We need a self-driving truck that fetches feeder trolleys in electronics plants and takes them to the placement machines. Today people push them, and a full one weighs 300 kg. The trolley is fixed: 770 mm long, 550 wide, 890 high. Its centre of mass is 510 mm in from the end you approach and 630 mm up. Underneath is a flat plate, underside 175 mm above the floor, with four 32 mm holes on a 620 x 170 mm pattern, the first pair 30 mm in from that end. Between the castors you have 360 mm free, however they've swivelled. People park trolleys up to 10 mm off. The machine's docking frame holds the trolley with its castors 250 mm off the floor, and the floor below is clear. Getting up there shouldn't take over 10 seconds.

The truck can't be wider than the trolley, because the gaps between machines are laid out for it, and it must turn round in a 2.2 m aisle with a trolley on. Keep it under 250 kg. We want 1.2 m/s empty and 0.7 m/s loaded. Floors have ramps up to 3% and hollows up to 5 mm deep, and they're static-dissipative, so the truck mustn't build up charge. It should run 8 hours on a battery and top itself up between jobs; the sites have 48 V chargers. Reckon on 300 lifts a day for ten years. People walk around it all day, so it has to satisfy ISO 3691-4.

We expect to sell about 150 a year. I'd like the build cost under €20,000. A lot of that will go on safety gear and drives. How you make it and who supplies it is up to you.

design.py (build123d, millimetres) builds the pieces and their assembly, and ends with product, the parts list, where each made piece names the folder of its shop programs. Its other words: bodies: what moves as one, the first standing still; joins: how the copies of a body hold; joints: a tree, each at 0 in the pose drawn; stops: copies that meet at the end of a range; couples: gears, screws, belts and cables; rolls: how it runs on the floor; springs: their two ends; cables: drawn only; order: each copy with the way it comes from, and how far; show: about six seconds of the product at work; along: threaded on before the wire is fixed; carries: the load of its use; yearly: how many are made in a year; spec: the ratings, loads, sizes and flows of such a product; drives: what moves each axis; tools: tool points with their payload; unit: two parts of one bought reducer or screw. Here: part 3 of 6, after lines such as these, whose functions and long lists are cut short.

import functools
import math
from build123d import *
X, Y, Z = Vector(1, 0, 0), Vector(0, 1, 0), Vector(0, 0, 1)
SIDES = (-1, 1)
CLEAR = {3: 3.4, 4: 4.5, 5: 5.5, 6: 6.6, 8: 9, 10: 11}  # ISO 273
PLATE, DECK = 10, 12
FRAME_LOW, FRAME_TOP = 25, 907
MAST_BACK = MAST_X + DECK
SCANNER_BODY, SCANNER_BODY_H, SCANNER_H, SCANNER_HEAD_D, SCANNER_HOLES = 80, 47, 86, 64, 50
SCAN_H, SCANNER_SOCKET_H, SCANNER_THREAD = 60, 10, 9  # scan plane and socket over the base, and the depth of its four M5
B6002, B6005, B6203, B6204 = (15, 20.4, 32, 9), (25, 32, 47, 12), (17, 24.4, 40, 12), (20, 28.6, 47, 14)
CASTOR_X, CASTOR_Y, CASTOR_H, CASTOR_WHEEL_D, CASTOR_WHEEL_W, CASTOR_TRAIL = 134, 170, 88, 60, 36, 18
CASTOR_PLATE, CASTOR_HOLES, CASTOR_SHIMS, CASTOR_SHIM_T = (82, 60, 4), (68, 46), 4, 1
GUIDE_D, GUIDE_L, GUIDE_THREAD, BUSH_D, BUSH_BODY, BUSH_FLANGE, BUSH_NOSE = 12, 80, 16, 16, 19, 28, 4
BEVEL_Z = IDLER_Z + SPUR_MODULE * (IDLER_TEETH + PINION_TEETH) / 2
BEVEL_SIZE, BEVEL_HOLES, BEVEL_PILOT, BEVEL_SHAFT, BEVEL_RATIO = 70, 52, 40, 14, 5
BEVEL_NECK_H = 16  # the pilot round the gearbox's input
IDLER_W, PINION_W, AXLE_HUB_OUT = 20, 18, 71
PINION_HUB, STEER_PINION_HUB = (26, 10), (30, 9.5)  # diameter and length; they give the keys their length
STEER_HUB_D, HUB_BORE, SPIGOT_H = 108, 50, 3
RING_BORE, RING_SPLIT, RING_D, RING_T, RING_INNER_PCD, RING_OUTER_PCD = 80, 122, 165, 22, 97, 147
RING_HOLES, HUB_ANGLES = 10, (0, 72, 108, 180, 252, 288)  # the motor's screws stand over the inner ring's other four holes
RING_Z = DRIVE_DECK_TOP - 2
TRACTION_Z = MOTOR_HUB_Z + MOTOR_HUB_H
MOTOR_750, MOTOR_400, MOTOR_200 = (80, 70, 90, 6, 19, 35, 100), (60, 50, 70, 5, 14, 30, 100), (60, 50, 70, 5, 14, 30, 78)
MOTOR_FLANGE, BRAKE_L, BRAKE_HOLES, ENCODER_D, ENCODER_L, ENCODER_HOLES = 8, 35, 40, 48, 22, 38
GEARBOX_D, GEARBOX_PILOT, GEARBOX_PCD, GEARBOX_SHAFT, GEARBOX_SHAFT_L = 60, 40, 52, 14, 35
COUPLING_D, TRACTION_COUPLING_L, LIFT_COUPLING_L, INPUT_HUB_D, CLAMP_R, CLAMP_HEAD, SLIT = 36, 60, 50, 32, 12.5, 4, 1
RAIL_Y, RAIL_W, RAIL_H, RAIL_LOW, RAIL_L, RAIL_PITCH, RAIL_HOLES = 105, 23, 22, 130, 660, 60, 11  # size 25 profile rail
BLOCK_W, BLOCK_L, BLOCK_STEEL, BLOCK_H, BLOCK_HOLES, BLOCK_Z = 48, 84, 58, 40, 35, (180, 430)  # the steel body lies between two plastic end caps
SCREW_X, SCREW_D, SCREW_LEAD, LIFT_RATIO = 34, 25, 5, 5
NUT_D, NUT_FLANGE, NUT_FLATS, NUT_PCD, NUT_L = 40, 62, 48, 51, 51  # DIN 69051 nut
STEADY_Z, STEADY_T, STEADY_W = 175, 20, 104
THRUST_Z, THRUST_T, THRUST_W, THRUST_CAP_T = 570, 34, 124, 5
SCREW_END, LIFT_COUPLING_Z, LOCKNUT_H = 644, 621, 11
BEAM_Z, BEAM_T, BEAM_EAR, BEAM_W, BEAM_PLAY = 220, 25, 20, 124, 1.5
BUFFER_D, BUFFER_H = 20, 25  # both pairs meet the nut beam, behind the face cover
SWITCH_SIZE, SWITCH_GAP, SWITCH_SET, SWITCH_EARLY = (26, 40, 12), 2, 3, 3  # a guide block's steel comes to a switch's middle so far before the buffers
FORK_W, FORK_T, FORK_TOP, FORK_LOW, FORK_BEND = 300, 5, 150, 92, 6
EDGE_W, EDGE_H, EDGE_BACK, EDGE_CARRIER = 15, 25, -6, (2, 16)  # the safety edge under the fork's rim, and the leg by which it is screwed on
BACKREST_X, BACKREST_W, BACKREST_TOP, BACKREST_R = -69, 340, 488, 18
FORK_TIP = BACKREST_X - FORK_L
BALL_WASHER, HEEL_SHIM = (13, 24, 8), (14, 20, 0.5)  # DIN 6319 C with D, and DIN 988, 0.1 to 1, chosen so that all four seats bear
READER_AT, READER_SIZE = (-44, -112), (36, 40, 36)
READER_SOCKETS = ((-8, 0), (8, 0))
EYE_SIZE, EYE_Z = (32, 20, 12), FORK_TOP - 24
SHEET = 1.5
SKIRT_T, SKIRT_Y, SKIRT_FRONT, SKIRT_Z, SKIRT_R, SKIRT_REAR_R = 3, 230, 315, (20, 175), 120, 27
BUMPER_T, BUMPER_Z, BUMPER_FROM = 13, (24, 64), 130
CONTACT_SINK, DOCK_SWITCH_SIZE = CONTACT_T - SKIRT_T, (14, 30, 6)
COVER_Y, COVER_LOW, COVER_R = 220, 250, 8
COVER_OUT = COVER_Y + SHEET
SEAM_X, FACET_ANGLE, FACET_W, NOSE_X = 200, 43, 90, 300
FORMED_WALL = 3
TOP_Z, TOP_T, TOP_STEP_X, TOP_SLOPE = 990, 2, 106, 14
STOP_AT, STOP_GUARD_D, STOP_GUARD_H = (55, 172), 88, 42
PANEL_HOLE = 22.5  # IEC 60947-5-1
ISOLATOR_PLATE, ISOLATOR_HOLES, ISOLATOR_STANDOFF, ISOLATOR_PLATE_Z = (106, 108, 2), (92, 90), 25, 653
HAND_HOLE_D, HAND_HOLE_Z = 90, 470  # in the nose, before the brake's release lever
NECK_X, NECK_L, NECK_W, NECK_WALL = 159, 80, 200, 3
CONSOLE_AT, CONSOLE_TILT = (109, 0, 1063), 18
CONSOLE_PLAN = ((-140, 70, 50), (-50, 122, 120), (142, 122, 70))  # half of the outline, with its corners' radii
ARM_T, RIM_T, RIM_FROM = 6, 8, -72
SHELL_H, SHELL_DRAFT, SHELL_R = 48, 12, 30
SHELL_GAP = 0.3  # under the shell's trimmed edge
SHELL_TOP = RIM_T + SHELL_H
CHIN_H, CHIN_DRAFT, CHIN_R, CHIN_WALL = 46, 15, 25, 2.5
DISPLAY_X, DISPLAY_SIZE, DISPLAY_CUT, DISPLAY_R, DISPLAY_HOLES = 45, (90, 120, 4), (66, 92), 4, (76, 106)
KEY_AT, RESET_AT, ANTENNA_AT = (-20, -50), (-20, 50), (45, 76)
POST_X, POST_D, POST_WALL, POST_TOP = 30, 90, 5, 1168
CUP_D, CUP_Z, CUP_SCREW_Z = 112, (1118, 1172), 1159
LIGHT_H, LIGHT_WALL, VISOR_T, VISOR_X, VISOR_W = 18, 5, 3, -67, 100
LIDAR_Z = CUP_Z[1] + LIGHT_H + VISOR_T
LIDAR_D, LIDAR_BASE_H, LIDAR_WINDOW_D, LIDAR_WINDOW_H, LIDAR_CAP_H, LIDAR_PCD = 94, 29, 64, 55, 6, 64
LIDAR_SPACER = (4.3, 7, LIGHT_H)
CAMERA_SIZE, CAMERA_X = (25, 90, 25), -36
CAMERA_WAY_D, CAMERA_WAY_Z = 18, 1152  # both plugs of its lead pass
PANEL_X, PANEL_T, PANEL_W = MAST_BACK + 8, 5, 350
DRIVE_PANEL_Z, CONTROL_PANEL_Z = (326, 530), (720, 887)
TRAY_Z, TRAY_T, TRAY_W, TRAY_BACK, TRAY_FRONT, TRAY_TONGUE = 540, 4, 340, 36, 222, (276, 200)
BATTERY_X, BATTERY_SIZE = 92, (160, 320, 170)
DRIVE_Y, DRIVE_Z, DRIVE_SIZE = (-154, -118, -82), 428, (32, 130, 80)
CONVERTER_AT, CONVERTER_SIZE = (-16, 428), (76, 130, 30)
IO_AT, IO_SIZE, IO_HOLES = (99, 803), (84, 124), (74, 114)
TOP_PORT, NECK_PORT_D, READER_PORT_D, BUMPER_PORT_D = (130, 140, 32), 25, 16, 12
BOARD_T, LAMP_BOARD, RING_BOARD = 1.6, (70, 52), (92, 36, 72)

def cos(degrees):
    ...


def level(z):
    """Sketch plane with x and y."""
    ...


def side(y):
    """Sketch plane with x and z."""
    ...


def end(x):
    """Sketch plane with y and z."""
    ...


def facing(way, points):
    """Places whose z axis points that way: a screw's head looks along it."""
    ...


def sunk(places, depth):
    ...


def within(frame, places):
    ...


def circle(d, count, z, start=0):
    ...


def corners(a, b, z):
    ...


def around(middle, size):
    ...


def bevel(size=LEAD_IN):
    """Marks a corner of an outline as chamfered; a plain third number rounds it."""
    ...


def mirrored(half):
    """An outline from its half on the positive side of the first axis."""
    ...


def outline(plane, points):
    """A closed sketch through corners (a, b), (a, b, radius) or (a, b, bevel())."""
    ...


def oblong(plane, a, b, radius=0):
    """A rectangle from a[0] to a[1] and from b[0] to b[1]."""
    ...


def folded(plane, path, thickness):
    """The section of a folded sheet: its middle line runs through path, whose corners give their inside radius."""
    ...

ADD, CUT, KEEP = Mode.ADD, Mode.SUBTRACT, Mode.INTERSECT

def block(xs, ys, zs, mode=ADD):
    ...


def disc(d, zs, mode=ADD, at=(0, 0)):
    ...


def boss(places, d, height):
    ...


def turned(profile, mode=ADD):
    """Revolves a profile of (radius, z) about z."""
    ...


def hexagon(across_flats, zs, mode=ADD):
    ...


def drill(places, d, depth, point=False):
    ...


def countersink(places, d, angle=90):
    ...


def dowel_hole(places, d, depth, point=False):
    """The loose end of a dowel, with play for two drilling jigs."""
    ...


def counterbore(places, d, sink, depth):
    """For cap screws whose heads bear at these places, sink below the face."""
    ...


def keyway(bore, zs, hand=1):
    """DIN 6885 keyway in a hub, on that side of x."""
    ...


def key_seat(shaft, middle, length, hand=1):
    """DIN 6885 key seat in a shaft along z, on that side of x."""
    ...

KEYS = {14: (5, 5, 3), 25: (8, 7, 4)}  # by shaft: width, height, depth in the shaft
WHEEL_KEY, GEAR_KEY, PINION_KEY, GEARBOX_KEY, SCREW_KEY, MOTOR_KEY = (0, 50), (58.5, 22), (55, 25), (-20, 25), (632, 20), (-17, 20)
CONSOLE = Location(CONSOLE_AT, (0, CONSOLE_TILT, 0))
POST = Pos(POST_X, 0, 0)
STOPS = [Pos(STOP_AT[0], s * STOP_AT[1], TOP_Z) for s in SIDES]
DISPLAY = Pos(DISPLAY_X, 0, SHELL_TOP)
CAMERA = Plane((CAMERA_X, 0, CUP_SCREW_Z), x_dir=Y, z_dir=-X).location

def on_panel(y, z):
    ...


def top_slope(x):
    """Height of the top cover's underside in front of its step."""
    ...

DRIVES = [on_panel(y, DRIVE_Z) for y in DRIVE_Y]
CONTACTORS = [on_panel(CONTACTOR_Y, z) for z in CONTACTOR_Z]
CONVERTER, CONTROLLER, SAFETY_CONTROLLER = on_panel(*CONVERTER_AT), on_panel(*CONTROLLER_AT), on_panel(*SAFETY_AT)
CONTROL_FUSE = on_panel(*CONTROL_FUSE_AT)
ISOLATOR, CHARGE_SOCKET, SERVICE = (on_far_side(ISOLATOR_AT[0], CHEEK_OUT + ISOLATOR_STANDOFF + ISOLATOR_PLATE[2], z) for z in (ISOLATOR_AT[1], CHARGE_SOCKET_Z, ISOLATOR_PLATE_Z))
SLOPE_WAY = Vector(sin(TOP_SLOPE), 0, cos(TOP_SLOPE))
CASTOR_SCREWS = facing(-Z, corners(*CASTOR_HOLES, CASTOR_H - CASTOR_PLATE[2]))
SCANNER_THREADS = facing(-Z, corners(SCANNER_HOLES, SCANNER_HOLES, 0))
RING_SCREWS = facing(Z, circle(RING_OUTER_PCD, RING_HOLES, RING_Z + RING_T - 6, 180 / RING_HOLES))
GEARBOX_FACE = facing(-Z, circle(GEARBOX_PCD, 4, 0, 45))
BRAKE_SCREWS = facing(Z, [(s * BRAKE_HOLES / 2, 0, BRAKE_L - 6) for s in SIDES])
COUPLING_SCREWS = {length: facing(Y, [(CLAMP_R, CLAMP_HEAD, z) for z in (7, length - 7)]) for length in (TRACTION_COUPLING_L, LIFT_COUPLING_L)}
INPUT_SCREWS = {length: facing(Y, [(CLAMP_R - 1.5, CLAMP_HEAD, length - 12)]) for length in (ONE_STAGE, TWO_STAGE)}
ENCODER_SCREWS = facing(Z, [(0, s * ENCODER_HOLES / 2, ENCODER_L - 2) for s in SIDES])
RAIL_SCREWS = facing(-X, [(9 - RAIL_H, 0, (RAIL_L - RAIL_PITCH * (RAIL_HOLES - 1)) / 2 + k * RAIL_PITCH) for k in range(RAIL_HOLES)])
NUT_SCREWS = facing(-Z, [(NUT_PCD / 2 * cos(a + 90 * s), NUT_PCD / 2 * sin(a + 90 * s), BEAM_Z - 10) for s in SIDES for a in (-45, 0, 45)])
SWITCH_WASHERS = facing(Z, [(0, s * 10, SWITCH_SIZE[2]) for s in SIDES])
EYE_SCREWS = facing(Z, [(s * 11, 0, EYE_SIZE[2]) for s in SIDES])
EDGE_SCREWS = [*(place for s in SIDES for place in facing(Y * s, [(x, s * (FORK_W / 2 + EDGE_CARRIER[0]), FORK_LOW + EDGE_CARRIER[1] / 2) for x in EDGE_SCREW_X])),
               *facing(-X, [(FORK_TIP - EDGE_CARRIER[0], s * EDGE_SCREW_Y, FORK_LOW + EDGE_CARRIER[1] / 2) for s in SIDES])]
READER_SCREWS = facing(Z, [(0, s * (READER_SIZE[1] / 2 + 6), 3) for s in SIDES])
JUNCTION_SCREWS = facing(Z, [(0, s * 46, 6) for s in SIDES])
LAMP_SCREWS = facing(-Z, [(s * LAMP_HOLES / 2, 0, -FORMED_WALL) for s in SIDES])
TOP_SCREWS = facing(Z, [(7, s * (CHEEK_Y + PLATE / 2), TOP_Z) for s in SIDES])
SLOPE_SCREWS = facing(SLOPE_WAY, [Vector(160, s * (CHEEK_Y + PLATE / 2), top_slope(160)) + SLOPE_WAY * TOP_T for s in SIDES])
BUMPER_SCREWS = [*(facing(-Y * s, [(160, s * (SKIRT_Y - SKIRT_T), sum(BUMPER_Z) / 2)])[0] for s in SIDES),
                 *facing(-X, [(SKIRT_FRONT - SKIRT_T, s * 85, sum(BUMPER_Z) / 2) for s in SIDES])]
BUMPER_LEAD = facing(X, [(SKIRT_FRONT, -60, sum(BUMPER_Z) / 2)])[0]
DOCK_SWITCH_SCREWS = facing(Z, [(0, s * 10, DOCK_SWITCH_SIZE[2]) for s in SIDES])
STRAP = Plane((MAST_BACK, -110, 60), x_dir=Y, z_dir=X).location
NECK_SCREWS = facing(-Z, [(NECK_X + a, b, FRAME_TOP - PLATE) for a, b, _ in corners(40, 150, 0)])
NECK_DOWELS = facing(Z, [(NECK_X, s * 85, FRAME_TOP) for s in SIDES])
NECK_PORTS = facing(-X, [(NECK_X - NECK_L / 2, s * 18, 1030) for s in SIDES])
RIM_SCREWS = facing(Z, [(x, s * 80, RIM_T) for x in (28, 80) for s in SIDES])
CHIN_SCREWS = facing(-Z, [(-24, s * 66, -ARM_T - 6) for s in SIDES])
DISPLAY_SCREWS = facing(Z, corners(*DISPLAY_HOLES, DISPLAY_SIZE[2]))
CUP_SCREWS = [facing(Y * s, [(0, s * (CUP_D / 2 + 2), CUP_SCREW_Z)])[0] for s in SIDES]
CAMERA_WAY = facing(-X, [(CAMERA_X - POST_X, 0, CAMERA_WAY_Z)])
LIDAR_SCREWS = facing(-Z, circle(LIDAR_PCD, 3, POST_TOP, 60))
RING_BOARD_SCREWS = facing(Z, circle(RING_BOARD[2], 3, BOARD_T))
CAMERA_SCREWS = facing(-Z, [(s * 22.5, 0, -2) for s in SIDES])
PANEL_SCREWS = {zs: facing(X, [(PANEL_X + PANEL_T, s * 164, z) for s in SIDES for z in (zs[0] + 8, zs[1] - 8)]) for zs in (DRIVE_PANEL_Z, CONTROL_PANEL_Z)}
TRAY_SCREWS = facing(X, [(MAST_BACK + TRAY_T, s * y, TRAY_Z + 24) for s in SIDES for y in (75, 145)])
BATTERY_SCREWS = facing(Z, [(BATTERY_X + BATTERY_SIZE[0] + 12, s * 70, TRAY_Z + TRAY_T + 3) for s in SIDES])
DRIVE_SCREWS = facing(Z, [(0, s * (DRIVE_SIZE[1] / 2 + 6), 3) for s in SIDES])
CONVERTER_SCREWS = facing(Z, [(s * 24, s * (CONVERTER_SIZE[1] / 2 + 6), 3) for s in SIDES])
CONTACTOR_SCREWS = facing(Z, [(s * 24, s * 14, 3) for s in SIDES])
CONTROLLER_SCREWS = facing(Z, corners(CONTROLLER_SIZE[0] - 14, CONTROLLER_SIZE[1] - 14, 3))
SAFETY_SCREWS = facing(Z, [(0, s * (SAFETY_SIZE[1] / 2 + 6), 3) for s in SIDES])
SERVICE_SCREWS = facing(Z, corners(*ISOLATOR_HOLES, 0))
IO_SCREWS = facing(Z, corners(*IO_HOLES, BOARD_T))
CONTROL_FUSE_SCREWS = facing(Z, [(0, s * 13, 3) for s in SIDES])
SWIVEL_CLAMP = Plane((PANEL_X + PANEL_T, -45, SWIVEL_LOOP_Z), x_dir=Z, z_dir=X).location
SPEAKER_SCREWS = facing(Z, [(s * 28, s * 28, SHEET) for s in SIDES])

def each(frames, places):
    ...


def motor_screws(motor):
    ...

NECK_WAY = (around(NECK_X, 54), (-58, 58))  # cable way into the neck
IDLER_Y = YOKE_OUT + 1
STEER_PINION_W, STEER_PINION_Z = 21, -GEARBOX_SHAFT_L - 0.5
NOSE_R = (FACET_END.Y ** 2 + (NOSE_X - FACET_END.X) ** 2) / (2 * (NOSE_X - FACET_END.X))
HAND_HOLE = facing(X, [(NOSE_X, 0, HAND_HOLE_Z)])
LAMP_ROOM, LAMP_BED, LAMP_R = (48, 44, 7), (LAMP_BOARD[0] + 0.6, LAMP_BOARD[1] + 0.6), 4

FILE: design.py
def make_lamp_board():
    with BuildPart() as board:
        extrude(oblong(level(0), around(0, LAMP_BOARD[0]), around(0, LAMP_BOARD[1]), LAMP_R), BOARD_T, dir=Z)
        drill(sunk(LAMP_SCREWS, FORMED_WALL), 3.2, BOARD_T)
    return board.part


def make_top_cover():
    rear, step = -2 * SHEET, TOP_STEP_X - TOP_T / 2
    slope = lambda x: top_slope(x) + TOP_T / 2 / cos(TOP_SLOPE)
    neck_rear = NECK_X - NECK_L / 2 - 2
    with BuildPart() as cover:
        extrude(folded(side(-COVER_OUT), [(rear, TOP_Z - TOP_T / 2), (step, TOP_Z - TOP_T / 2, 2), (step, slope(step), 2), (SEAM_X - 0.8, slope(SEAM_X - 0.8))], TOP_T), 2 * COVER_OUT, dir=Y)
        fillet(cover.edges().filter_by(Axis.Z).group_by(Axis.X)[0], COVER_R + SHEET)
        notch = Plane((neck_rear, 0, top_slope(neck_rear)), x_dir=Y.cross(SLOPE_WAY), z_dir=SLOPE_WAY)
        extrude(oblong(notch, (0, 2 * NECK_L), around(0, NECK_W + 3), 8), TOP_T, dir=SLOPE_WAY, mode=CUT)
        drill(STOPS, PANEL_HOLE, TOP_T)
        drill(TOP_SCREWS + SLOPE_SCREWS, CLEAR[4], TOP_T)
    return cover.part


def make_stop_guard():
    """Collar against accidental presses, cut down at the sides for the palm."""
    r = STOP_GUARD_D / 2
    with BuildPart() as guard:
        turned([(PANEL_HOLE / 2, 0), (r, 0), (r, STOP_GUARD_H, 1.4), (r - 3, STOP_GUARD_H, 1.4), (r - 3, 3, 3), (PANEL_HOLE / 2, 3)])
        extrude(oblong(side(-r), (-22, 22), (16, 2 * STOP_GUARD_H), 8), STOP_GUARD_D, dir=Y, mode=CUT)
    return guard.part


# Neck, console and mast

def make_neck_foot():
    with BuildPart() as foot:
        extrude(oblong(level(FRAME_TOP), around(NECK_X, NECK_L), around(0, NECK_W), 3 * NECK_WALL), PLATE, dir=Z)
        extrude(oblong(level(FRAME_TOP), *NECK_WAY, 12), PLATE, dir=Z, mode=CUT)
        drill(sunk(NECK_SCREWS, PLATE), 8, PLATE)
        dowel_hole(facing(-Z, [p.position for p in NECK_DOWELS]), 6, PLATE)
    return foot.part


def make_neck():
    with BuildPart() as neck:
        low = level(FRAME_TOP + PLATE)
        extrude(oblong(low, around(NECK_X, NECK_L), around(0, NECK_W), 3 * NECK_WALL), 200, dir=Z)
        extrude(oblong(low, around(NECK_X, NECK_L - 2 * NECK_WALL), around(0, NECK_W - 2 * NECK_WALL), 2 * NECK_WALL), 200, dir=Z, mode=CUT)
        split(bisect_by=Plane(CONSOLE * Pos(0, 0, -ARM_T)), keep=Keep.BOTTOM)
        drill(NECK_PORTS, NECK_PORT_D, NECK_WALL)
    return neck.part


CONSOLE_WAY = ((24, 86), (-40, 40))
POST_ON_ARM = (POST_X - CONSOLE_AT[0]) / cos(CONSOLE_TILT)


def make_console_arm():
    """Welded on the neck."""
    with BuildPart() as arm:
        extrude(outline(level(0), mirrored([(-133, 50, 30), (-40, 104, 40), (102, 104, 10)])), ARM_T, dir=-Z)
        extrude(oblong(level(0), *CONSOLE_WAY, 12), ARM_T, dir=-Z, mode=CUT)
        disc(60, (-ARM_T, 0), CUT, (POST_ON_ARM, 0))
        drill(sunk(RIM_SCREWS, RIM_T), 5, ARM_T)
        drill(sunk(CHIN_SCREWS, 6), 4, ARM_T)
    return arm.part


def make_mast_post():
    with BuildPart() as post:
        disc(POST_D, (TOP_Z, POST_TOP))
        disc(POST_D - 2 * POST_WALL, (TOP_Z, POST_TOP), CUT)
        split(bisect_by=Plane(POST.inverse() * CONSOLE), keep=Keep.TOP)
        drill(CUP_SCREWS, 5, CUP_D / 2)
        drill(CAMERA_WAY, CAMERA_WAY_D, CUP_D / 2)
    return post.part


def console_outline(z, inset=0):
    """The console's plan, drawn in by inset."""
    plan = mirrored(CONSOLE_PLAN)[::-1]
    at = [Vector(p[0], p[1]) for p in plan]
    points = []
    for k, point in enumerate(plan):
        come, go = (at[k] - at[k - 1]).normalized(), (at[(k + 1) % len(at)] - at[k]).normalized()
        moved = at[k] + Z.cross(come + go) * (inset / (1 + come.dot(go)))
        points.append((moved.X, moved.Y, point[2] - inset))
    return outline(level(z), points)


def console_dome(z, height, draft, radius, wall=0):
    """A drafted dome on the console's plan, from z up (or down, for a negative height); with wall, the room inside it."""
    way = math.copysign(1, height)
    with BuildPart() as dome:
        extrude(console_outline(z, wall / cos(draft)), abs(height) - wall, dir=Z * way, taper=draft)
        fillet(dome.faces().sort_by(Axis.Z)[-1 if way > 0 else 0].edges(), radius - wall)
    return dome.part


def upright(x, z):
    """A place on the tower's upright axis at x, in the console's frame."""
    return CONSOLE.inverse() * Pos(x, 0, z)


def make_console_rim():
    """Base plate of the console; its edge is the red line."""
    with BuildPart() as rim:
        extrude(console_outline(0), RIM_T, dir=Z)
        block((-200, RIM_FROM), (-200, 200), (0, RIM_T), CUT)
        disc(CUP_D + 4, (0, RIM_T), CUT, (POST_ON_ARM, 0))
        extrude(oblong(level(0), *CONSOLE_WAY, 12), RIM_T, dir=Z, mode=CUT)
        drill(RIM_SCREWS, CLEAR[5], RIM_T)
        drill(within(Pos(DISPLAY_X, 0, RIM_T - DISPLAY_SIZE[2]), DISPLAY_SCREWS), 4, RIM_T)
    return rim.part


def make_console_shell():
    outside, inside = (console_dome(RIM_T, SHELL_H, SHELL_DRAFT, SHELL_R, wall) for wall in (0, FORMED_WALL))
    with BuildPart() as shell:
        add(outside)
        add(inside, mode=CUT)
        split(bisect_by=level(RIM_T + SHELL_GAP))
        drill([upright(POST_X, POST_TOP)], CUP_D + 2, 100)
        extrude(oblong(level(SHELL_TOP), around(DISPLAY_X, DISPLAY_CUT[0] + 1), around(0, DISPLAY_CUT[1] + 1), DISPLAY_R), FORMED_WALL, dir=-Z, mode=CUT)
        drill(within(DISPLAY, sunk(DISPLAY_SCREWS, DISPLAY_SIZE[2])), CLEAR[4], FORMED_WALL)
        drill(facing(Z, [(*KEY_AT, SHELL_TOP), (*RESET_AT, SHELL_TOP)]), PANEL_HOLE, FORMED_WALL)
        drill(facing(Z, [(*ANTENNA_AT, SHELL_TOP)]), 8.5, FORMED_WALL)
    return shell.part


def make_console_chin():
    """Covers the arm and the mast's cables from below, and ends against the neck."""
    outside, inside = (console_dome(0, -CHIN_H, CHIN_DRAFT, CHIN_R, wall) for wall in (0, CHIN_WALL))
    neck_face = lambda gap: Plane(upright(NECK_X - NECK_L / 2 - gap, 0) * Rot(0, 90, 0))
    with BuildPart() as room:
        add(inside)
        split(bisect_by=neck_face(0.5 + CHIN_WALL), keep=Keep.BOTTOM)
    with BuildPart() as lip:
        extrude(console_outline(0), RIM_T, dir=Z)
        extrude(console_outline(0, CHIN_WALL / cos(CHIN_DRAFT)), RIM_T, dir=Z, mode=CUT)
        block((RIM_FROM - 0.3, 200), (-200, 200), (0, RIM_T), CUT)
    with BuildPart() as chin:
        add(outside)
        split(bisect_by=neck_face(0.5), keep=Keep.BOTTOM)
        add(room.part, mode=CUT)
        add(lip.part)
        block((-20, 40), (-105, 105), (-ARM_T - 4, 0), CUT)
        boss(sunk(CHIN_SCREWS, 6), 14, CHIN_H - ARM_T - 1)
        counterbore(CHIN_SCREWS, 4, CHIN_H, 6)
        extrude(oblong(Plane(CONSOLE.inverse() * end(NECK_X - NECK_L / 2).location), (-36, 36), (NECK_PORTS[0].position.Z - 15, CONSOLE_AT[2] + 10), 8), -CHIN_WALL - 0.6, mode=CUT)
    return chin.part


def make_mast_cup():
    """Fits over the post; the light ring stands round its spigot."""
    low, top, socket = CUP_Z[0], CUP_Z[1], POST_D / 2 + 0.4
    with BuildPart() as cup:
        turned([(socket, low, bevel(1)), (CUP_D / 2, low, bevel(3)), (CUP_D / 2, top - 2), (CUP_D / 2 - LIGHT_WALL - 0.1, top - 2), (CUP_D / 2 - LIGHT_WALL - 0.1, top, bevel()),
                (20, top), (20, POST_TOP), (socket, POST_TOP)])
        drill(CUP_SCREWS, CLEAR[5], CUP_D / 2)
        drill(LIDAR_SCREWS, CLEAR[4], top - POST_TOP)
        drill(facing(Z, circle(RING_BOARD[2], 3, top)), 3, top - POST_TOP)
        drill(CAMERA_WAY, CAMERA_WAY_D, CUP_D / 2)
    return cup.part


def make_light_ring():
    with BuildPart() as ring:
        disc(CUP_D, (0, LIGHT_H + 2))
        disc(CUP_D - 2 * LIGHT_WALL, (0, LIGHT_H + 2), CUT)
    return ring.part


def make_ring_board():
    with BuildPart() as board:
        disc(RING_BOARD[0], (0, BOARD_T))
        disc(RING_BOARD[1], (0, BOARD_T), CUT)
        drill(RING_BOARD_SCREWS, 3.2, BOARD_T)
        drill(facing(Z, circle(LIDAR_PCD, 3, BOARD_T, 60)), LIDAR_SPACER[1] + 0.6, BOARD_T)
    return board.part


def make_visor():
    """Carries the navigation scanner and shades the camera."""
    with BuildPart() as visor:
        disc(CUP_D, (LIDAR_Z - VISOR_T, LIDAR_Z))
        extrude(oblong(level(LIDAR_Z), (VISOR_X - POST_X, 0), around(0, VISOR_W), 10), VISOR_T, dir=-Z)
        disc(30, (LIDAR_Z - VISOR_T, LIDAR_Z), CUT)
        drill(facing(Z, circle(LIDAR_PCD, 3, LIDAR_Z, 60)), CLEAR[4], VISOR_T)
    return visor.part


def make_camera_bracket():
    x, y = CAMERA_X - POST_X + 1, CUP_D / 2 + 1
    with BuildPart() as bracket:
        extrude(folded(level(CUP_SCREW_Z - 9), [(9, -y), (x, -y, 2), (x, y, 2), (9, y)], 2), 18, dir=Z)
        extrude(oblong(end(x - 1), around(0, CAMERA_WAY_D), (CAMERA_WAY_Z - CAMERA_WAY_D, CAMERA_WAY_Z + 6), 3), 2, dir=X, mode=CUT)  # for the plug
        drill(CUP_SCREWS, CLEAR[5], 2)
        drill(within(POST.inverse() * CAMERA, CAMERA_SCREWS), CLEAR[3], 2)
    return bracket.part


# Carriers of the electrics

def panel(zs, tapped):
    with BuildPart() as part:
        extrude(oblong(end(PANEL_X), around(0, PANEL_W), zs, 5), PANEL_T, dir=X)
        drill(PANEL_SCREWS[zs], CLEAR[5], PANEL_T)
        drill(sunk(tapped, 3), 4, PANEL_T)
        if zs == CONTROL_PANEL_Z:
            drill(within(on_panel(*IO_AT), sunk(IO_SCREWS, BOARD_T)), 4.2, PANEL_T)  # for clinch standoffs
    return part.part


def make_drive_panel():
    return panel(DRIVE_PANEL_Z, each(DRIVES, DRIVE_SCREWS) + within(CONVERTER, CONVERTER_SCREWS) + each(CONTACTORS, CONTACTOR_SCREWS)
                 + within(CONTROL_FUSE, CONTROL_FUSE_SCREWS) + sunk([SWIVEL_CLAMP], -3))


def make_control_panel():
    return panel(CONTROL_PANEL_Z, within(CONTROLLER, CONTROLLER_SCREWS) + within(SAFETY_CONTROLLER, SAFETY_SCREWS))


def make_isolator_plate():
    """Carries isolator and charging socket on the frame, so that no battery lead hangs on the cover."""
    width, height, thickness = ISOLATOR_PLATE
    with BuildPart() as plate:
        extrude(oblong(level(0), around(0, width), around(0, height), 5), thickness, dir=-Z)
        drill(within(SERVICE.inverse(), [ISOLATOR, CHARGE_SOCKET]), PANEL_HOLE, thickness)
        drill(SERVICE_SCREWS, CLEAR[4], thickness)
    return plate.part


def make_battery_tray():
    """Hangs on the mast plate, clear of both cheeks."""
    x, z = MAST_BACK + TRAY_T / 2, TRAY_Z + TRAY_T / 2
    with BuildPart() as tray:
        extrude(folded(side(-TRAY_W / 2), [(x, TRAY_Z + TRAY_BACK), (x, z, TRAY_T), (TRAY_FRONT, z)], TRAY_T), TRAY_W, dir=Y)
        extrude(outline(level(TRAY_Z), mirrored([(TRAY_FRONT, BATTERY_SIZE[1] / 2), (TRAY_TONGUE[0], TRAY_TONGUE[1] / 2, 10)])), TRAY_T, dir=Z)
        drill(TRAY_SCREWS, CLEAR[6], TRAY_T)
        drill(sunk(BATTERY_SCREWS, 3), 6.4, TRAY_T)  # for clinch nuts
    return tray.part


def make_io_board():
    with BuildPart() as board:
        extrude(oblong(level(0), around(0, IO_SIZE[0]), around(0, IO_SIZE[1]), 3), BOARD_T, dir=Z)
        drill(IO_SCREWS, 3.2, BOARD_T)
    return board.part


# Standard parts

HEADS = {"ISO4762": {3: (5.5, 2.5), 4: (7, 3), 5: (8.5, 4), 6: (10, 5), 8: (13, 6), 10: (16, 8), 12: (18, 10)},
         "ISO7380": {3: (5.7, 2), 4: (7.6, 2.5), 5: (9.5, 3), 6: (10.5, 4), 8: (14, 5), 10: (17.5, 6)}}  # by thread: head's diameter, key
CAP, BUTTON = HEADS


@functools.cache
def make_screw(standard, d, length):
    head, key = HEADS[standard][d]
    top = {CAP: d, BUTTON: 0.55 * d}[standard]
    crown = {CAP: [(d / 2, 0), (head / 2, 0), (head / 2, top, bevel(0.1 * d))],
             BUTTON: [(d / 2, 0), (head / 2, 0), (head / 2, 0.15 * top), (0.42 * head, 0.7 * top, 0.5 * d), (0.65 * key, top)]}[standard]
    with BuildPart() as screw:
        turned([(0, -length), (d / 2, -length, bevel(min(0.12 * d, 0.6))), *crown, (0, top)])
        hexagon(key, (top - (0.55 if standard == CAP else 0.33) * d, top), CUT)
    return screw.part


def make_set_screw(d, length):
    with BuildPart() as screw:
        turned([(0, -length), (d / 2, -length, bevel(0.15 * d)), (d / 2, 0, bevel(0.1 * d)), (0, 0)])
        hexagon(d / 2, (-0.6 * d, 0), CUT)
    return screw.part


@functools.cache
def make_dowel(d, length):
    with BuildPart() as dowel:
        turned([(0, 0), (d / 2, 0, bevel(d / 10)), (d / 2, length, bevel(d / 10)), (0, length)])
    return dowel.part


@functools.cache
def make_ring(bore, outside, height):
    """Washers and the rings of bearings."""
    with BuildPart() as ring:
        disc(outside, (0, height))
        disc(bore, (0, height), CUT)
    return ring.part


def make_inner_ring(bearing):
    return make_ring(bearing[0], bearing[1], bearing[3])


@functools.cache
def make_outer_ring(bearing):
    """With its balls and seals, which stand back from the faces."""
    _, inner, outside, width = bearing
    race = outside / 2 - (outside - inner) / 5
    with BuildPart() as ring:
        turned([(inner / 2 + 0.05, 0.3), (race, 0.3), (race, 0), (outside / 2, 0), (outside / 2, width), (race, width), (race, width - 0.3), (inner / 2 + 0.05, width - 0.3)])
    return ring.part


@functools.cache
def make_nut(d, across_flats, height):
    with BuildPart() as nut:
        hexagon(across_flats, (0, height))
        disc(d, (0, height), CUT)
    return nut.part


@functools.cache
def make_key(shaft, middle, length):
    """DIN 6885 A, as it lies in a shaft along z."""
    width, height, in_shaft = KEYS[shaft]
    with BuildPart() as key:
        extrude(oblong(end(shaft / 2 - in_shaft), around(0, width), around(middle, length), width / 2), height, dir=X)
    return key.part


STUD, SOCKET = 6, 8  # lengths of a standoff's threads


@functools.cache
def make_standoff(d, length):
    """Hexagon standoff, male and female; z = 0 is its top."""
    with BuildPart() as standoff:
        hexagon(d + 3, (-length, 0))
        disc(d, (-length - STUD, -length))
        disc(d, (-min(SOCKET, length - 2), 0), CUT)
    return standoff.part


def make_clinch_nut():
    with BuildPart() as nut:
        turned([(2.5, -0.9), (3.2, -0.9), (3.2, 0), (4.35, 0), (4.35, 2), (2.5, 2)])
    return nut.part


def make_shoulder_screw():
    """ISO 7379."""
    with BuildPart() as screw:
        turned([(0, -GUIDE_L - GUIDE_THREAD), (5, -GUIDE_L - GUIDE_THREAD, bevel()), (5, -GUIDE_L), (GUIDE_D / 2, -GUIDE_L), (GUIDE_D / 2, 0), (9, 0), (9, 9, bevel()), (0, 9)])
        hexagon(6, (4, 9), CUT)
    return screw.part


def make_ball_washer():
    """Spherical washer in its conical seat, drawn as one."""
    bore, outside, height = BALL_WASHER
    with BuildPart() as washer:
        turned([(bore / 2, 0), (outside / 2, 0), (outside / 2, height - 3), (outside / 2 - 2, height - 2.5), (outside / 2, height - 1.5), (outside / 2, height), (bore / 2, height)])
    return washer.part


def make_buffer():
    with BuildPart() as buffer:
        turned([(0, -8), (3, -8), (3, 0), (BUFFER_D / 2, 0), (BUFFER_D / 2, BUFFER_H, 2), (0, BUFFER_H)])
    return buffer.part


# Bought units of the drives

@functools.cache
def make_motor(motor):
    """Housing with its stator; z = 0 is the flange."""
    size, pilot, pcd, screw, shaft, _, length = motor
    with BuildPart() as housing:
        extrude(oblong(level(0), around(0, size), around(0, size), 5), length, dir=Z)
        for place in motor_screws(motor):
            x, y = place.position.X, place.position.Y
            extrude(oblong(level(MOTOR_FLANGE), sorted((x - math.copysign(screw + 1, x), 2 * x)), sorted((y - math.copysign(screw + 1, y), 2 * y)), screw), length, dir=Z, mode=CUT)
        disc(pilot - 0.04, (-3, 0))
        block((size / 2, size / 2 + 18), (-12, 12), (length - 40, length - 12))  # power socket
        disc(size / 2 + 1, (14, length - 14), CUT)
        disc(shaft + 0.1, (-3, 14), CUT)
        disc(10.1, (length - 14, length), CUT)
        drill(motor_screws(motor), CLEAR[screw], MOTOR_FLANGE)
        drill(within(Pos(0, 0, length - BRAKE_L + 6), BRAKE_SCREWS), 4, 8)
        drill(within(Pos(0, 0, length - ENCODER_L + 2), ENCODER_SCREWS), 3, 7)
    return housing.part


@functools.cache
def make_rotor(motor, braked, keyed=False):
    size, _, _, _, shaft, shaft_l, length = motor
    rear = length + BRAKE_L * braked + 12
    with BuildPart() as rotor:
        turned([(0, -shaft_l), (shaft / 2, -shaft_l, bevel()), (shaft / 2, 14.1), (size / 4, 14.1), (size / 4, length - 14.1), (5, length - 14.1), (5, rear, bevel()), (0, rear)])
        if keyed:
            key_seat(shaft, *MOTOR_KEY)
    return rotor.part


BRAKE_PORT, TRACTION_BRAKE_D, LIFT_BRAKE_D, BRAKE_LEVER_ANGLE = (7, 26), 72, 56, -22


@functools.cache
def make_brake(d):
    with BuildPart() as brake:
        turned([(5.25, 0), (d / 2, 0), (d / 2, 6), (d / 2 - 2, 6), (d / 2 - 2, 12), (d / 2, 12), (d / 2, BRAKE_L, bevel(1)), (5.25, BRAKE_L)])
        block((d / 2 - 4, d / 2 + 7), around(BRAKE_PORT[0], 8), (BRAKE_PORT[1] - 10, BRAKE_PORT[1]))  # socket
        counterbore(BRAKE_SCREWS, 4, 6, BRAKE_L)
        drill(within(Pos(0, 0, BRAKE_L - ENCODER_L + 2), ENCODER_SCREWS), 3, 7)
    return brake.part


def make_brake_lever():
    """Hand release of the traction brake; pulled outward, it stays over centre."""
    r = TRACTION_BRAKE_D / 2
    with BuildPart() as lever:
        extrude(outline(side(-5), [(r - 2, 14), (r + 10, 14, 4), (r + 10, 26, 2), (r - 2, 26)]), 10, dir=Y)
        disc(TRACTION_BRAKE_D, (0, BRAKE_L), CUT)
        disc(6, (26, 44), at=(r + 6, 0))
        with Locations((r + 6, 0, 48)):
            Sphere(6)
    return lever.part


def make_encoder():
    with BuildPart() as encoder:
        turned([(5.25, 0), (ENCODER_D / 2, 0), (ENCODER_D / 2, ENCODER_L, 2), (0, ENCODER_L), (0, 13), (5.25, 13)])
        sockets([(ENCODER_D / 4, 0)], ENCODER_L, (12, 14), 4)
        drill(sunk(ENCODER_SCREWS, -2), 6.5, 2)
        drill(ENCODER_SCREWS, CLEAR[3], ENCODER_L)
    return encoder.part


def clamp_slit(screws):
    """The slit of a clamping hub, with the holes of the screws across it."""
    for place in screws:
        block((0, COUPLING_D / 2), around(0, SLIT), around(place.position.Z, 16), CUT)
    counterbore(screws, 4, COUPLING_D / 2, CLAMP_HEAD)
    drill(screws, 4, COUPLING_D / 2)

@functools.cache
def make_gearbox(length):
    """Case of a planetary gearbox; z = 0 is its output face."""
    with BuildPart() as case:
        disc(GEARBOX_D, (0, length - 26))
        extrude(oblong(level(length - 26), around(0, GEARBOX_D), around(0, GEARBOX_D), 5), 26, dir=Z)
        disc(GEARBOX_PILOT - 0.04, (-3, 0))
        turned([(0, -3), (8.55, -3), (8.55, 14), (21.5, 14), (21.5, length - 38), (11.05, length - 38), (11.05, length - 20), (INPUT_HUB_D / 2 + 1.5, length - 20), (INPUT_HUB_D / 2 + 1.5, length - 4),
                (MOTOR_400[1] / 2, length - 4), (MOTOR_400[1] / 2, length), (0, length)], CUT)
        drill(sunk(INPUT_SCREWS[length], -GEARBOX_D / 2), 8, GEARBOX_D / 2)  # for the clamp screw's key
        drill(GEARBOX_FACE, 5, 12)
        drill(facing(Z, circle(MOTOR_400[2], 4, length, 45)), 5, 10)
    return case.part


@functools.cache
def make_gearbox_output(length):
    """Planet carrier and shaft."""
    shoulder = STEER_PINION_Z + STEER_PINION_W + STEER_PINION_HUB[1]
    with BuildPart() as shaft:
        turned([(0, -GEARBOX_SHAFT_L), (GEARBOX_SHAFT / 2, -GEARBOX_SHAFT_L, bevel()), (GEARBOX_SHAFT / 2, shoulder), (8.5, shoulder), (8.5, 14.1), (21, 14.1), (21, length - 38.1), (5.5, length - 38.1), (5.5, 20), (0, 20)])
        key_seat(GEARBOX_SHAFT, *GEARBOX_KEY)
        drill(facing(-Z, [(0, 0, -GEARBOX_SHAFT_L)]), 6, 12)
    return shaft.part


@functools.cache
def make_gearbox_input(length, keyed=False):
    """Sun pinion with the hub that clamps the motor's shaft."""
    with BuildPart() as sun:
        turned([(0, 20.5), (5, 20.5), (5, length - 37.9), (11, length - 37.9), (11, length - 19), (INPUT_HUB_D / 2, length - 19), (INPUT_HUB_D / 2, length - 5),
                (MOTOR_400[4] / 2, length - 5), (MOTOR_400[4] / 2, length - 31), (0, length - 31)])
        clamp_slit(INPUT_SCREWS[length])
        if keyed:
            keyway(MOTOR_400[4], (length - 31, length), -1)
    return sun.part


def make_bevel_case():
    """About the output shaft, which lies along z; the input stands on -y, in a pilot."""
    half, up = BEVEL_SIZE / 2, facing(-Y, [(0, -BEVEL_SIZE / 2, 0)])
    with BuildPart() as case:
        extrude(oblong(level(-half), (-half, half), (-half, half), 4), BEVEL_SIZE, dir=Z)
        disc(BEVEL_PILOT - 0.04, (-half - 4, half + 4))
        boss(up, HUB_BORE - 0.04, BEVEL_NECK_H)
        disc(56, (-20, 20), CUT)
        disc(17.1, (-half + 4, half + 4), CUT)
        drill(sunk(up, -BEVEL_NECK_H), 14.1, BEVEL_NECK_H + 16)
        for s in SIDES:
            drill(facing(Z * s, corners(BEVEL_HOLES, BEVEL_HOLES, s * half)), 6, 10)
    return case.part


def make_bevel_output():
    shoulder, tip = IDLER_Y - PINION_HUB[1], IDLER_Y + PINION_W - 0.5
    with BuildPart() as shaft:
        turned([(0, -30), (8, -30), (8, 8), (26, 8), (26, 19.9), (8.5, 19.9), (8.5, shoulder), (BEVEL_SHAFT / 2, shoulder), (BEVEL_SHAFT / 2, tip, bevel()), (0, tip)])
        key_seat(BEVEL_SHAFT, *PINION_KEY)
        drill(facing(Z, [(0, 0, tip)]), 6, 12)
    return shaft.part


def make_bevel_input():
    with BuildPart() as shaft:
        turned([(0, BEVEL_Z + 14), (4, BEVEL_Z + 14), (7, BEVEL_Z + 24), (7, TRACTION_Z - 44, bevel()), (0, TRACTION_Z - 44)])
    return shaft.part


def make_coupling(length, lower, upper, keyed=False):
    """Jaw coupling with slit clamping hubs."""
    r = COUPLING_D / 2
    with BuildPart() as coupling:
        turned([(lower / 2, 0), (r, 0, bevel(1)), (r, length / 2 - 6), (r - 1, length / 2 - 6), (r - 1, length / 2 + 6), (r, length / 2 + 6), (r, length, bevel(1)), (lower / 2, length)])
        disc(upper, (length / 2 + 1, length), CUT)
        clamp_slit(COUPLING_SCREWS[length])
        if keyed:
            keyway(lower, (0, length), -1)
    return coupling.part


def make_slewing_inner():
    with BuildPart() as ring:
        turned([(RING_BORE / 2, 0), (RING_SPLIT / 2 - 3, 0), (RING_SPLIT / 2 - 3, RING_T / 2 - 4), (RING_SPLIT / 2 + 1, RING_T / 2), (RING_SPLIT / 2 - 3, RING_T / 2 + 4), (RING_SPLIT / 2 - 3, RING_T), (RING_BORE / 2, RING_T)])
        drill(facing(Z, circle(RING_INNER_PCD, RING_HOLES, RING_T)), CLEAR[5], RING_T)
    return ring.part


def make_slewing_outer():
    r = RING_SPLIT / 2 + 0.05
    with BuildPart() as ring:
        turned([(r - 3, 0.5), (r + 3, 0.5), (r + 3, 0), (RING_D / 2, 0), (RING_D / 2, RING_T), (r + 3, RING_T), (r + 3, RING_T - 0.5), (r - 3, RING_T - 0.5), (r - 3, RING_T / 2 + 4), (r + 1, RING_T / 2), (r - 3, RING_T / 2 - 4)])
        counterbore(sunk(RING_SCREWS, RING_Z), 5, 6, RING_T)
    return ring.part


def rail_section(z, play=0):
    half = RAIL_W / 2 + play
    return outline(level(z), mirrored([(0, half), (-7, half), (-9.5, half - 3), (-12.5, half - 3), (-15, half), (-RAIL_H - play, half, bevel(2))]))


def make_rail():
    with BuildPart() as rail:
        extrude(rail_section(0), RAIL_L, dir=Z)
        counterbore(RAIL_SCREWS, 6, 9, RAIL_H)
    return rail.part


def make_guide_block():
    with BuildPart() as part:
        block((-BLOCK_H, -5.5), around(0, BLOCK_W), around(0, BLOCK_STEEL))
        block((1 - BLOCK_H, -5.5), around(0, BLOCK_W - 1), around(0, BLOCK_L))  # end caps with wipers
        extrude(rail_section(-BLOCK_L / 2, 0.04), BLOCK_L, dir=Z, mode=CUT)
        drill(facing(-X, [(-BLOCK_H, a, b) for a, b, _ in corners(BLOCK_HOLES, BLOCK_HOLES, 0)]), 6, 8)
    return part.part


THRUST_LOW = THRUST_Z + THRUST_T - 2 * B6204[3]
STEADY_BEARING_Z = STEADY_Z + STEADY_T - B6203[3] - 1
LOCKNUT_Z = THRUST_Z + THRUST_T


def make_ball_screw():
    foot, journal, top = STEADY_BEARING_Z + B6203[3], B6204[0] / 2, LOCKNUT_Z + LOCKNUT_H + 3
    steady = (B6203[0] + 0.01) / 2  # ground to k5
    with BuildPart() as screw:
        turned([(0, STEADY_BEARING_Z - 2), (steady, STEADY_BEARING_Z - 2, bevel()), (steady, foot), (SCREW_D / 2, foot, bevel(1)), (SCREW_D / 2, THRUST_LOW, bevel()), (journal, THRUST_LOW),
                (journal, top, bevel()), (GEARBOX_SHAFT / 2, top), (GEARBOX_SHAFT / 2, SCREW_END, bevel()), (0, SCREW_END)])
        key_seat(GEARBOX_SHAFT, *SCREW_KEY, -1)
    return screw.part


def make_ball_nut():
    with BuildPart() as nut:
        disc(NUT_FLANGE, (BEAM_Z - 10, BEAM_Z))
        block(around(0, NUT_FLATS), around(0, NUT_FLANGE), (BEAM_Z - 10, BEAM_Z), KEEP)
        disc(NUT_D - 0.04, (BEAM_Z, BEAM_Z - 10 + NUT_L))
        disc(SCREW_D + 0.1, (BEAM_Z - 10, BEAM_Z + NUT_L), CUT)
        drill(NUT_SCREWS, CLEAR[6], 10)
    return nut.part


def make_locknut():
    with BuildPart() as nut:
        hexagon(30, (2, LOCKNUT_H))
        disc(27, (0, 2))
        disc(B6204[0], (0, LOCKNUT_H), CUT)
    return nut.part


def make_castor_plate():
    length, width, thickness = CASTOR_PLATE
    under = CASTOR_H - thickness
    with BuildPart() as plate:
        extrude(oblong(level(under), around(0, length), around(0, width), 6), thickness, dir=Z)
        turned([(0, under), (28, under), (28, CASTOR_H - 10), (6, CASTOR_H - 10), (6, CASTOR_H - 17), (10, CASTOR_H - 17), (10, CASTOR_H - 20), (0, CASTOR_H - 20)])
        drill(CASTOR_SCREWS, CLEAR[6], thickness)
    return plate.part


def make_castor_fork():
    r, under, leg = CASTOR_WHEEL_D / 2, CASTOR_H - 16.9, CASTOR_WHEEL_W / 2 + 2
    with BuildPart() as fork:
        disc(56, (under, CASTOR_H - 10.1))
        for s in SIDES:
            extrude(outline(side(s * leg), [(-15, under), (-CASTOR_TRAIL - 10, r - 9, 8), (-CASTOR_TRAIL + 8, r - 9, 8), (15, under)]), 3, dir=Y * s)
        boss(facing(Y, [(-CASTOR_TRAIL, -leg - 4, r)]), 8, 2 * leg + 8)
        disc(12.1, (under, CASTOR_H), CUT)
    return fork.part


def make_castor_wheel():
    with BuildPart() as wheel:
        half = CASTOR_WHEEL_W / 2
        turned(mirrored([(4.05, half + 1.9), (9, half + 1.9), (9, half), (CASTOR_WHEEL_D / 2, half, 4)]))
    return wheel.part


# Bought sensors and controls

@functools.cache
def make_scanner():
    """Safety scanner; z = 0 is its base, and it looks along x."""
    with BuildPart() as body:
        extrude(oblong(level(0), around(0, SCANNER_BODY), around(0, SCANNER_BODY), 10), SCANNER_BODY_H, dir=Z)
        boss(facing(-X, [(-SCANNER_BODY / 2, 0, SCANNER_SOCKET_H)]), 12, 4)  # M12 socket
        drill(SCANNER_THREADS, 5, SCANNER_THREAD)
    return body.part


@functools.cache
def make_scanner_window():
    r = SCANNER_HEAD_D / 2
    with BuildPart() as window:
        turned([(0, SCANNER_BODY_H), (r - 5, SCANNER_BODY_H), (r, 2 * SCAN_H - SCANNER_BODY_H), (r, SCANNER_H, 3), (0, SCANNER_H)])
    return window.part


def make_lidar():
    with BuildPart() as base:
        turned([(0, 0), (LIDAR_D / 2, 0), (LIDAR_D / 2, LIDAR_BASE_H - 6, 3), (LIDAR_WINDOW_D / 2 + 2, LIDAR_BASE_H), (0, LIDAR_BASE_H)])
        disc(16, (-8, 0))  # M12 socket
        drill(facing(-Z, circle(LIDAR_PCD, 3, 0, 60)), 4, 12)
    return base.part


def make_lidar_window():
    with BuildPart() as window:
        disc(LIDAR_WINDOW_D, (LIDAR_BASE_H, LIDAR_BASE_H + LIDAR_WINDOW_H))
        disc(LIDAR_WINDOW_D - 4, (LIDAR_BASE_H, LIDAR_BASE_H + LIDAR_WINDOW_H), CUT)
    return window.part


def make_lidar_mirror():
    """The scanner's tilted mirror on its hub and code disc."""
    with BuildPart() as mirror_hub:
        turned([(0, LIDAR_BASE_H), (8, LIDAR_BASE_H), (8, LIDAR_BASE_H + 4), (26, LIDAR_BASE_H + 4), (26, LIDAR_BASE_H + 5), (0, LIDAR_BASE_H + 5)])
        extrude(outline(side(-14), [(-17, LIDAR_BASE_H + 5), (17, LIDAR_BASE_H + 5), (17, LIDAR_BASE_H + 12), (-17, LIDAR_BASE_H + 46)]), 28, dir=Y)
    return mirror_hub.part


def make_lidar_cap():
    low = LIDAR_BASE_H + LIDAR_WINDOW_H
    with BuildPart() as cap:
        turned([(0, low), (LIDAR_WINDOW_D / 2 + 2, low), (LIDAR_WINDOW_D / 2 + 2, low + LIDAR_CAP_H, 2), (0, low + LIDAR_CAP_H)])
    return cap.part


def make_camera():
    depth, width, height = CAMERA_SIZE
    with BuildPart() as camera:
        extrude(oblong(level(0), around(0, width), around(0, height), height / 2), depth, dir=Z)
        drill(facing(Z, [(x, 0, depth) for x in (-32, -14, 12, 30)]), 11, 1)
        drill(sunk(CAMERA_SCREWS, 2), 3, 5)
    return camera.part


def flanged(size, screws, foot=3, radius=3):
    """A case on z = 0, with a lug under each of its screws."""
    extrude(oblong(level(0), around(0, size[0]), around(0, size[1]), radius), size[2], dir=Z)
    for place in screws:
        x, y = place.position.X, place.position.Y
        extrude(oblong(level(0), (min(x, 0) - 6, max(x, 0) + 6), (min(y, 0) - 6, max(y, 0) + 6), 2), foot, dir=Z)
    drill(screws, CLEAR[4], foot)


def sockets(points, z, size, height=6):
    for x, y in points:
        block(around(x, size[0]), around(y, size[1]), (z, z + height))


def make_reader():
    with BuildPart() as reader:
        flanged(READER_SIZE, READER_SCREWS, radius=6)
        boss(facing(-X, [(-READER_SIZE[0] / 2, 0, 20)]), 24, 5)
        drill(facing(-X, [(-READER_SIZE[0] / 2 - 5, 0, 20)]), 18, 3)
        boss(facing(Z, [(*at, READER_SIZE[2]) for at in READER_SOCKETS]), 12, 10)
    return reader.part


def make_eye():
    with BuildPart() as eye:
        extrude(oblong(level(0), around(0, EYE_SIZE[0]), around(0, EYE_SIZE[1]), 2), EYE_SIZE[2], dir=Z)
        drill(facing(X, [(EYE_SIZE[0] / 2, 0, EYE_SIZE[2] / 2)]), 8, 0.5)
        drill(EYE_SCREWS, CLEAR[3], EYE_SIZE[2])
    return eye.part


@functools.cache
def make_limit_switch():
    """It senses on its -x side."""
    width, length, height = SWITCH_SIZE
    with BuildPart() as switch:
        extrude(oblong(level(0), around(0, width), around(0, length), 2), height, dir=Z)
        drill(facing(-X, [(-width / 2, 0, height / 2)]), 10, 0.2)
        for place in SWITCH_WASHERS:
            extrude(oblong(level(0), around(0, CLEAR[4]), around(place.position.Y, CLEAR[4] + 2 * SWITCH_SET), CLEAR[4] / 2), height, dir=Z, mode=CUT)
    return switch.part


def make_dock_switch():
    with BuildPart() as switch:
        extrude(oblong(level(0), around(0, DOCK_SWITCH_SIZE[0]), around(0, DOCK_SWITCH_SIZE[1]), 2), DOCK_SWITCH_SIZE[2], dir=Z)
        drill(DOCK_SWITCH_SCREWS, CLEAR[3], DOCK_SWITCH_SIZE[2])
    return switch.part


JUNCTION_SIZE, JUNCTION_PORTS = (50, 80, 18), (-26, 0, 26)


def make_junction_box():
    with BuildPart() as box:
        flanged(JUNCTION_SIZE, JUNCTION_SCREWS, foot=6)
        for s in SIDES:
            boss(facing(X * s, [(s * JUNCTION_SIZE[0] / 2, y, 10) for y in JUNCTION_PORTS]), 10, 6)
    return box.part


def make_bumper():
    x, y = SKIRT_FRONT + BUMPER_T / 2, SKIRT_Y + BUMPER_T / 2
    with BuildPart() as bumper:
        extrude(folded(level(BUMPER_Z[0]), mirrored([(BUMPER_FROM, y), (x, y, SKIRT_R)]), BUMPER_T), BUMPER_Z[1] - BUMPER_Z[0], dir=Z)
        outer = [e for e in bumper.edges() if abs(e.center().Z - sum(BUMPER_Z) / 2) > 1 and (e.bounding_box().max.X > x + 1 or e.bounding_box().min.Y > y or e.bounding_box().max.Y < -y)]
        fillet(outer, BUMPER_T - 3)
        drill(sunk(BUMPER_SCREWS, SKIRT_T), 4, 8)
        drill(sunk([BUMPER_LEAD], -2), BUMPER_PORT_D + 6, 2)
    return bumper.part


def make_fork_edge():
    """Hangs under both flanges, the tip and the backrest's ends: whatever reaches under the fork meets it first. It gives 10 after it has switched, and the fork stops in 4.."""
    thickness, height = EDGE_CARRIER
    path = lambda out, back: mirrored([(back, FORK_W / 2 + out), (FORK_TIP - out, FORK_W / 2 + out)])
    with BuildPart() as edge:
        extrude(folded(level(FORK_LOW), path(EDGE_W / 2 - FORK_T, EDGE_BACK), EDGE_W), EDGE_H, dir=-Z)
        fillet([e for e in edge.edges().group_by(Axis.Z)[0] if e.length > EDGE_W + 1], EDGE_W / 2 - 1)
        extrude(folded(level(FORK_LOW), path(thickness / 2, BACKREST_X - 3), thickness), height, dir=Z)
        drill(EDGE_SCREWS, CLEAR[4], thickness)
    return edge.part


def panel_barrel(low, top):
    disc(22, (-low, top))


def make_stop_button():
    with BuildPart() as button:
        panel_barrel(16, 3)
        turned([(0, 3), (15, 3), (15, 14), (10, 14), (10, 24), (20, 24), (20, 36, 8), (0, 39)])
    return button.part


CONTACT_BLOCK = (30, 42, 42)


def make_contact_block():
    with BuildPart() as part:
        extrude(oblong(level(-TOP_T), around(0, CONTACT_BLOCK[0]), around(0, CONTACT_BLOCK[1]), 3), CONTACT_BLOCK[2], dir=-Z)
        disc(22, (-18, 0), CUT)
    return part.part


def make_isolator_knob():
    with BuildPart() as knob:
        panel_barrel(14, 0)
        turned([(0, 0), (24, 0), (24, 5, bevel(1)), (16, 5), (16, 9), (0, 9)])
        extrude(oblong(level(9), (-4, 4), (-18, 18), 3), 9, dir=Z)
    return knob.part


ISOLATOR_SIZE = (54, 54, 34)


def make_isolator():
    with BuildPart() as part:
        extrude(oblong(level(-ISOLATOR_PLATE[2]), around(0, ISOLATOR_SIZE[0]), around(0, ISOLATOR_SIZE[1]), 5), ISOLATOR_SIZE[2], dir=-Z)
        disc(22, (-16, 0), CUT)
    return part.part


PANEL_SWITCH_L = 24


def make_panel_switch(keyed):
    with BuildPart() as switch:
        panel_barrel(PANEL_SWITCH_L, 0)
        turned([(0, 0), (14, 0), (14, 4, bevel(1.5)), (9.5, 4), (9.5, 5), (0, 5)])
        if keyed:
            block((-4, 4), (-1, 1), (1, 5), CUT)
    return switch.part


def make_charge_socket():
    """With its cap on."""
    with BuildPart() as socket:
        panel_barrel(PANEL_SWITCH_L, 0)
        turned([(0, 0), (14, 0), (14, 3), (12, 3), (12, 11, 2), (0, 11)])
    return socket.part


def make_hand_hole_plug():
    """Lies on the bow of the nose: its flange outside, its lip inside.."""
    zs = around(HAND_HOLE_Z, 2 * HAND_HOLE_D)
    layers = []
    for d, inside, outside in ((HAND_HOLE_D + 8, 0, 2), (HAND_HOLE_D, -FORMED_WALL, 0), (HAND_HOLE_D + 1.6, -FORMED_WALL - 1.5, -FORMED_WALL)):
        with BuildPart() as layer:
            boss(sunk(HAND_HOLE, 15), d, 20)
            disc(2 * (NOSE_R + outside), zs, KEEP, (NOSE_X - NOSE_R, 0))
            disc(2 * (NOSE_R + inside), zs, CUT, (NOSE_X - NOSE_R, 0))
        layers.append(layer.part)
    with BuildPart() as plug:
        add(layers)
    return plug.part


def make_antenna():
    with BuildPart() as antenna:
        turned([(0, -10), (4, -10), (4, 0), (7, 0), (7, 12, 4), (0, 12)])
        with Locations(Location((0, 0, 6), (0, -CONSOLE_TILT, 0))):
            add(Solid.revolve(outline(Plane.XZ, [(0, 0), (5.5, 0), (5, 24, 3), (0, 24)]).face(), 360, Axis.Z))  # the whip is hinged upright
    return antenna.part


DISPLAY_DEPTH = 22


def make_display():
    with BuildPart() as display:
        extrude(oblong(level(0), around(0, DISPLAY_SIZE[0]), around(0, DISPLAY_SIZE[1]), 6), DISPLAY_SIZE[2], dir=Z)
        extrude(oblong(level(0), around(0, DISPLAY_CUT[0]), around(0, DISPLAY_CUT[1]), DISPLAY_R), DISPLAY_DEPTH, dir=-Z)
        block((-28, 28), (-46, 46), (DISPLAY_SIZE[2] - 0.6, DISPLAY_SIZE[2]), CUT)
        drill(DISPLAY_SCREWS, CLEAR[4], DISPLAY_SIZE[2])
    return display.part


def make_speaker():
    with BuildPart() as speaker:
        extrude(oblong(level(0), (-34, 34), (-34, 34), 6), 7, dir=-Z)
        turned([(0, -7), (28, -7), (18, -16), (18, -22), (0, -22)])
        block((-6, 6), (-34, -20), (-18, -7))  # terminals
        countersink(facing(Z, [(0, 0, 0)]), 52, 150)
        drill(sunk(SPEAKER_SCREWS, SHEET), 4, 7)
    return speaker.part


def make_strap():
    with BuildPart() as strap:
        extrude(oblong(level(0), (-10, 10), (-STRAP.position.Z, 12), 3), 3, dir=Z)
        disc(CLEAR[6], (0, 3), CUT)
    return strap.part


# Bought electrics

BATTERY_FRONT, BATTERY_SOCKET_Z, BATTERY_SOCKET_Y, BATTERY_CHARGE_Y = BATTERY_X + BATTERY_SIZE[0], TRAY_Z + TRAY_T + 150, 94, 130


def make_battery():
    low, front = TRAY_Z + TRAY_T, BATTERY_FRONT
    with BuildPart() as pack:
        extrude(oblong(level(low), (BATTERY_X, front), around(0, BATTERY_SIZE[1]), 12), BATTERY_SIZE[2], dir=Z)
        extrude(oblong(level(low), (front - 10, front + 20), (-82, 82), 5), 3, dir=Z)
        extrude(folded(level(low + 110), mirrored([(front - 1, 45), (front + 20, 45, 5)]), 6), 14, dir=Z)  # handle
        block((front, front + 16), around(BATTERY_SOCKET_Y, 44), (BATTERY_SOCKET_Z - 30, BATTERY_SOCKET_Z))  # power socket
        block((front, front + 16), around(-BATTERY_SOCKET_Y, 16), (BATTERY_SOCKET_Z - 30, BATTERY_SOCKET_Z))  # data socket
        block((front, front + 16), around(BATTERY_CHARGE_Y, 16), (BATTERY_SOCKET_Z - 30, BATTERY_SOCKET_Z))  # charging socket
        drill(BATTERY_SCREWS, CLEAR[5], 3)
    return pack.part


DRIVE_PORTS, DRIVE_END_PORTS = (-50, -25, 0, 25, 50), 62  # supply, motor, encoder, CAN in, CAN out; at one end safe torque off and the encoder's second output, at the other 24 V in and out


def make_servo_drive():
    with BuildPart() as drive:
        flanged(DRIVE_SIZE, DRIVE_SCREWS, radius=1)
        for z in range(10, DRIVE_SIZE[2] - 10, 10):
            block((DRIVE_SIZE[0] / 2 - 6, DRIVE_SIZE[0] / 2), around(0, DRIVE_SIZE[1]), (z, z + 6), CUT)  # cooling fins
        sockets([(0, y) for y in DRIVE_PORTS], DRIVE_SIZE[2], (14, 14))
        sockets([(0, s * DRIVE_END_PORTS) for s in SIDES], DRIVE_SIZE[2], (14, 6))
    return drive.part


def make_converter():
    with BuildPart() as converter:
        flanged(CONVERTER_SIZE, CONVERTER_SCREWS)
        for x in range(-30, 30, 10):
            block((x + 2, x + 8), around(0, CONVERTER_SIZE[1]), (CONVERTER_SIZE[2] - 6, CONVERTER_SIZE[2]), CUT)
        block((CONVERTER_SIZE[0] / 2, CONVERTER_SIZE[0] / 2 + 8), (-56, 56), (6, 22))  # terminals
    return converter.part


CONTACTOR_D, CONTACTOR_H = 38, 40


def make_contactor():
    with BuildPart() as contactor:
        extrude(oblong(level(0), (-30, 30), (-20, 20), 5), 3, dir=Z)
        turned([(0, 3), (CONTACTOR_D / 2, 3), (CONTACTOR_D / 2, CONTACTOR_H, 3), (0, CONTACTOR_H)])
        sockets([(s * 11, 0) for s in SIDES], CONTACTOR_H - 2, (14, 12), 12)
        block((0, CONTACTOR_D / 2 + 4), (-5, 5), (10, 20))  # coil's socket
        drill(CONTACTOR_SCREWS, CLEAR[4], 3)
    return contactor.part


CONTROLLER_LOW, CONTROLLER_HIGH = 30, 44
ROUND_PORTS = [(x, y) for y in (-38, 0, 38) for x in (-84, -54)]
MULTI_PORTS = [(52, -36), (52, 36)]
AERIAL_PORTS = [(-22, y) for y in (-42, -14, 14, 42)]
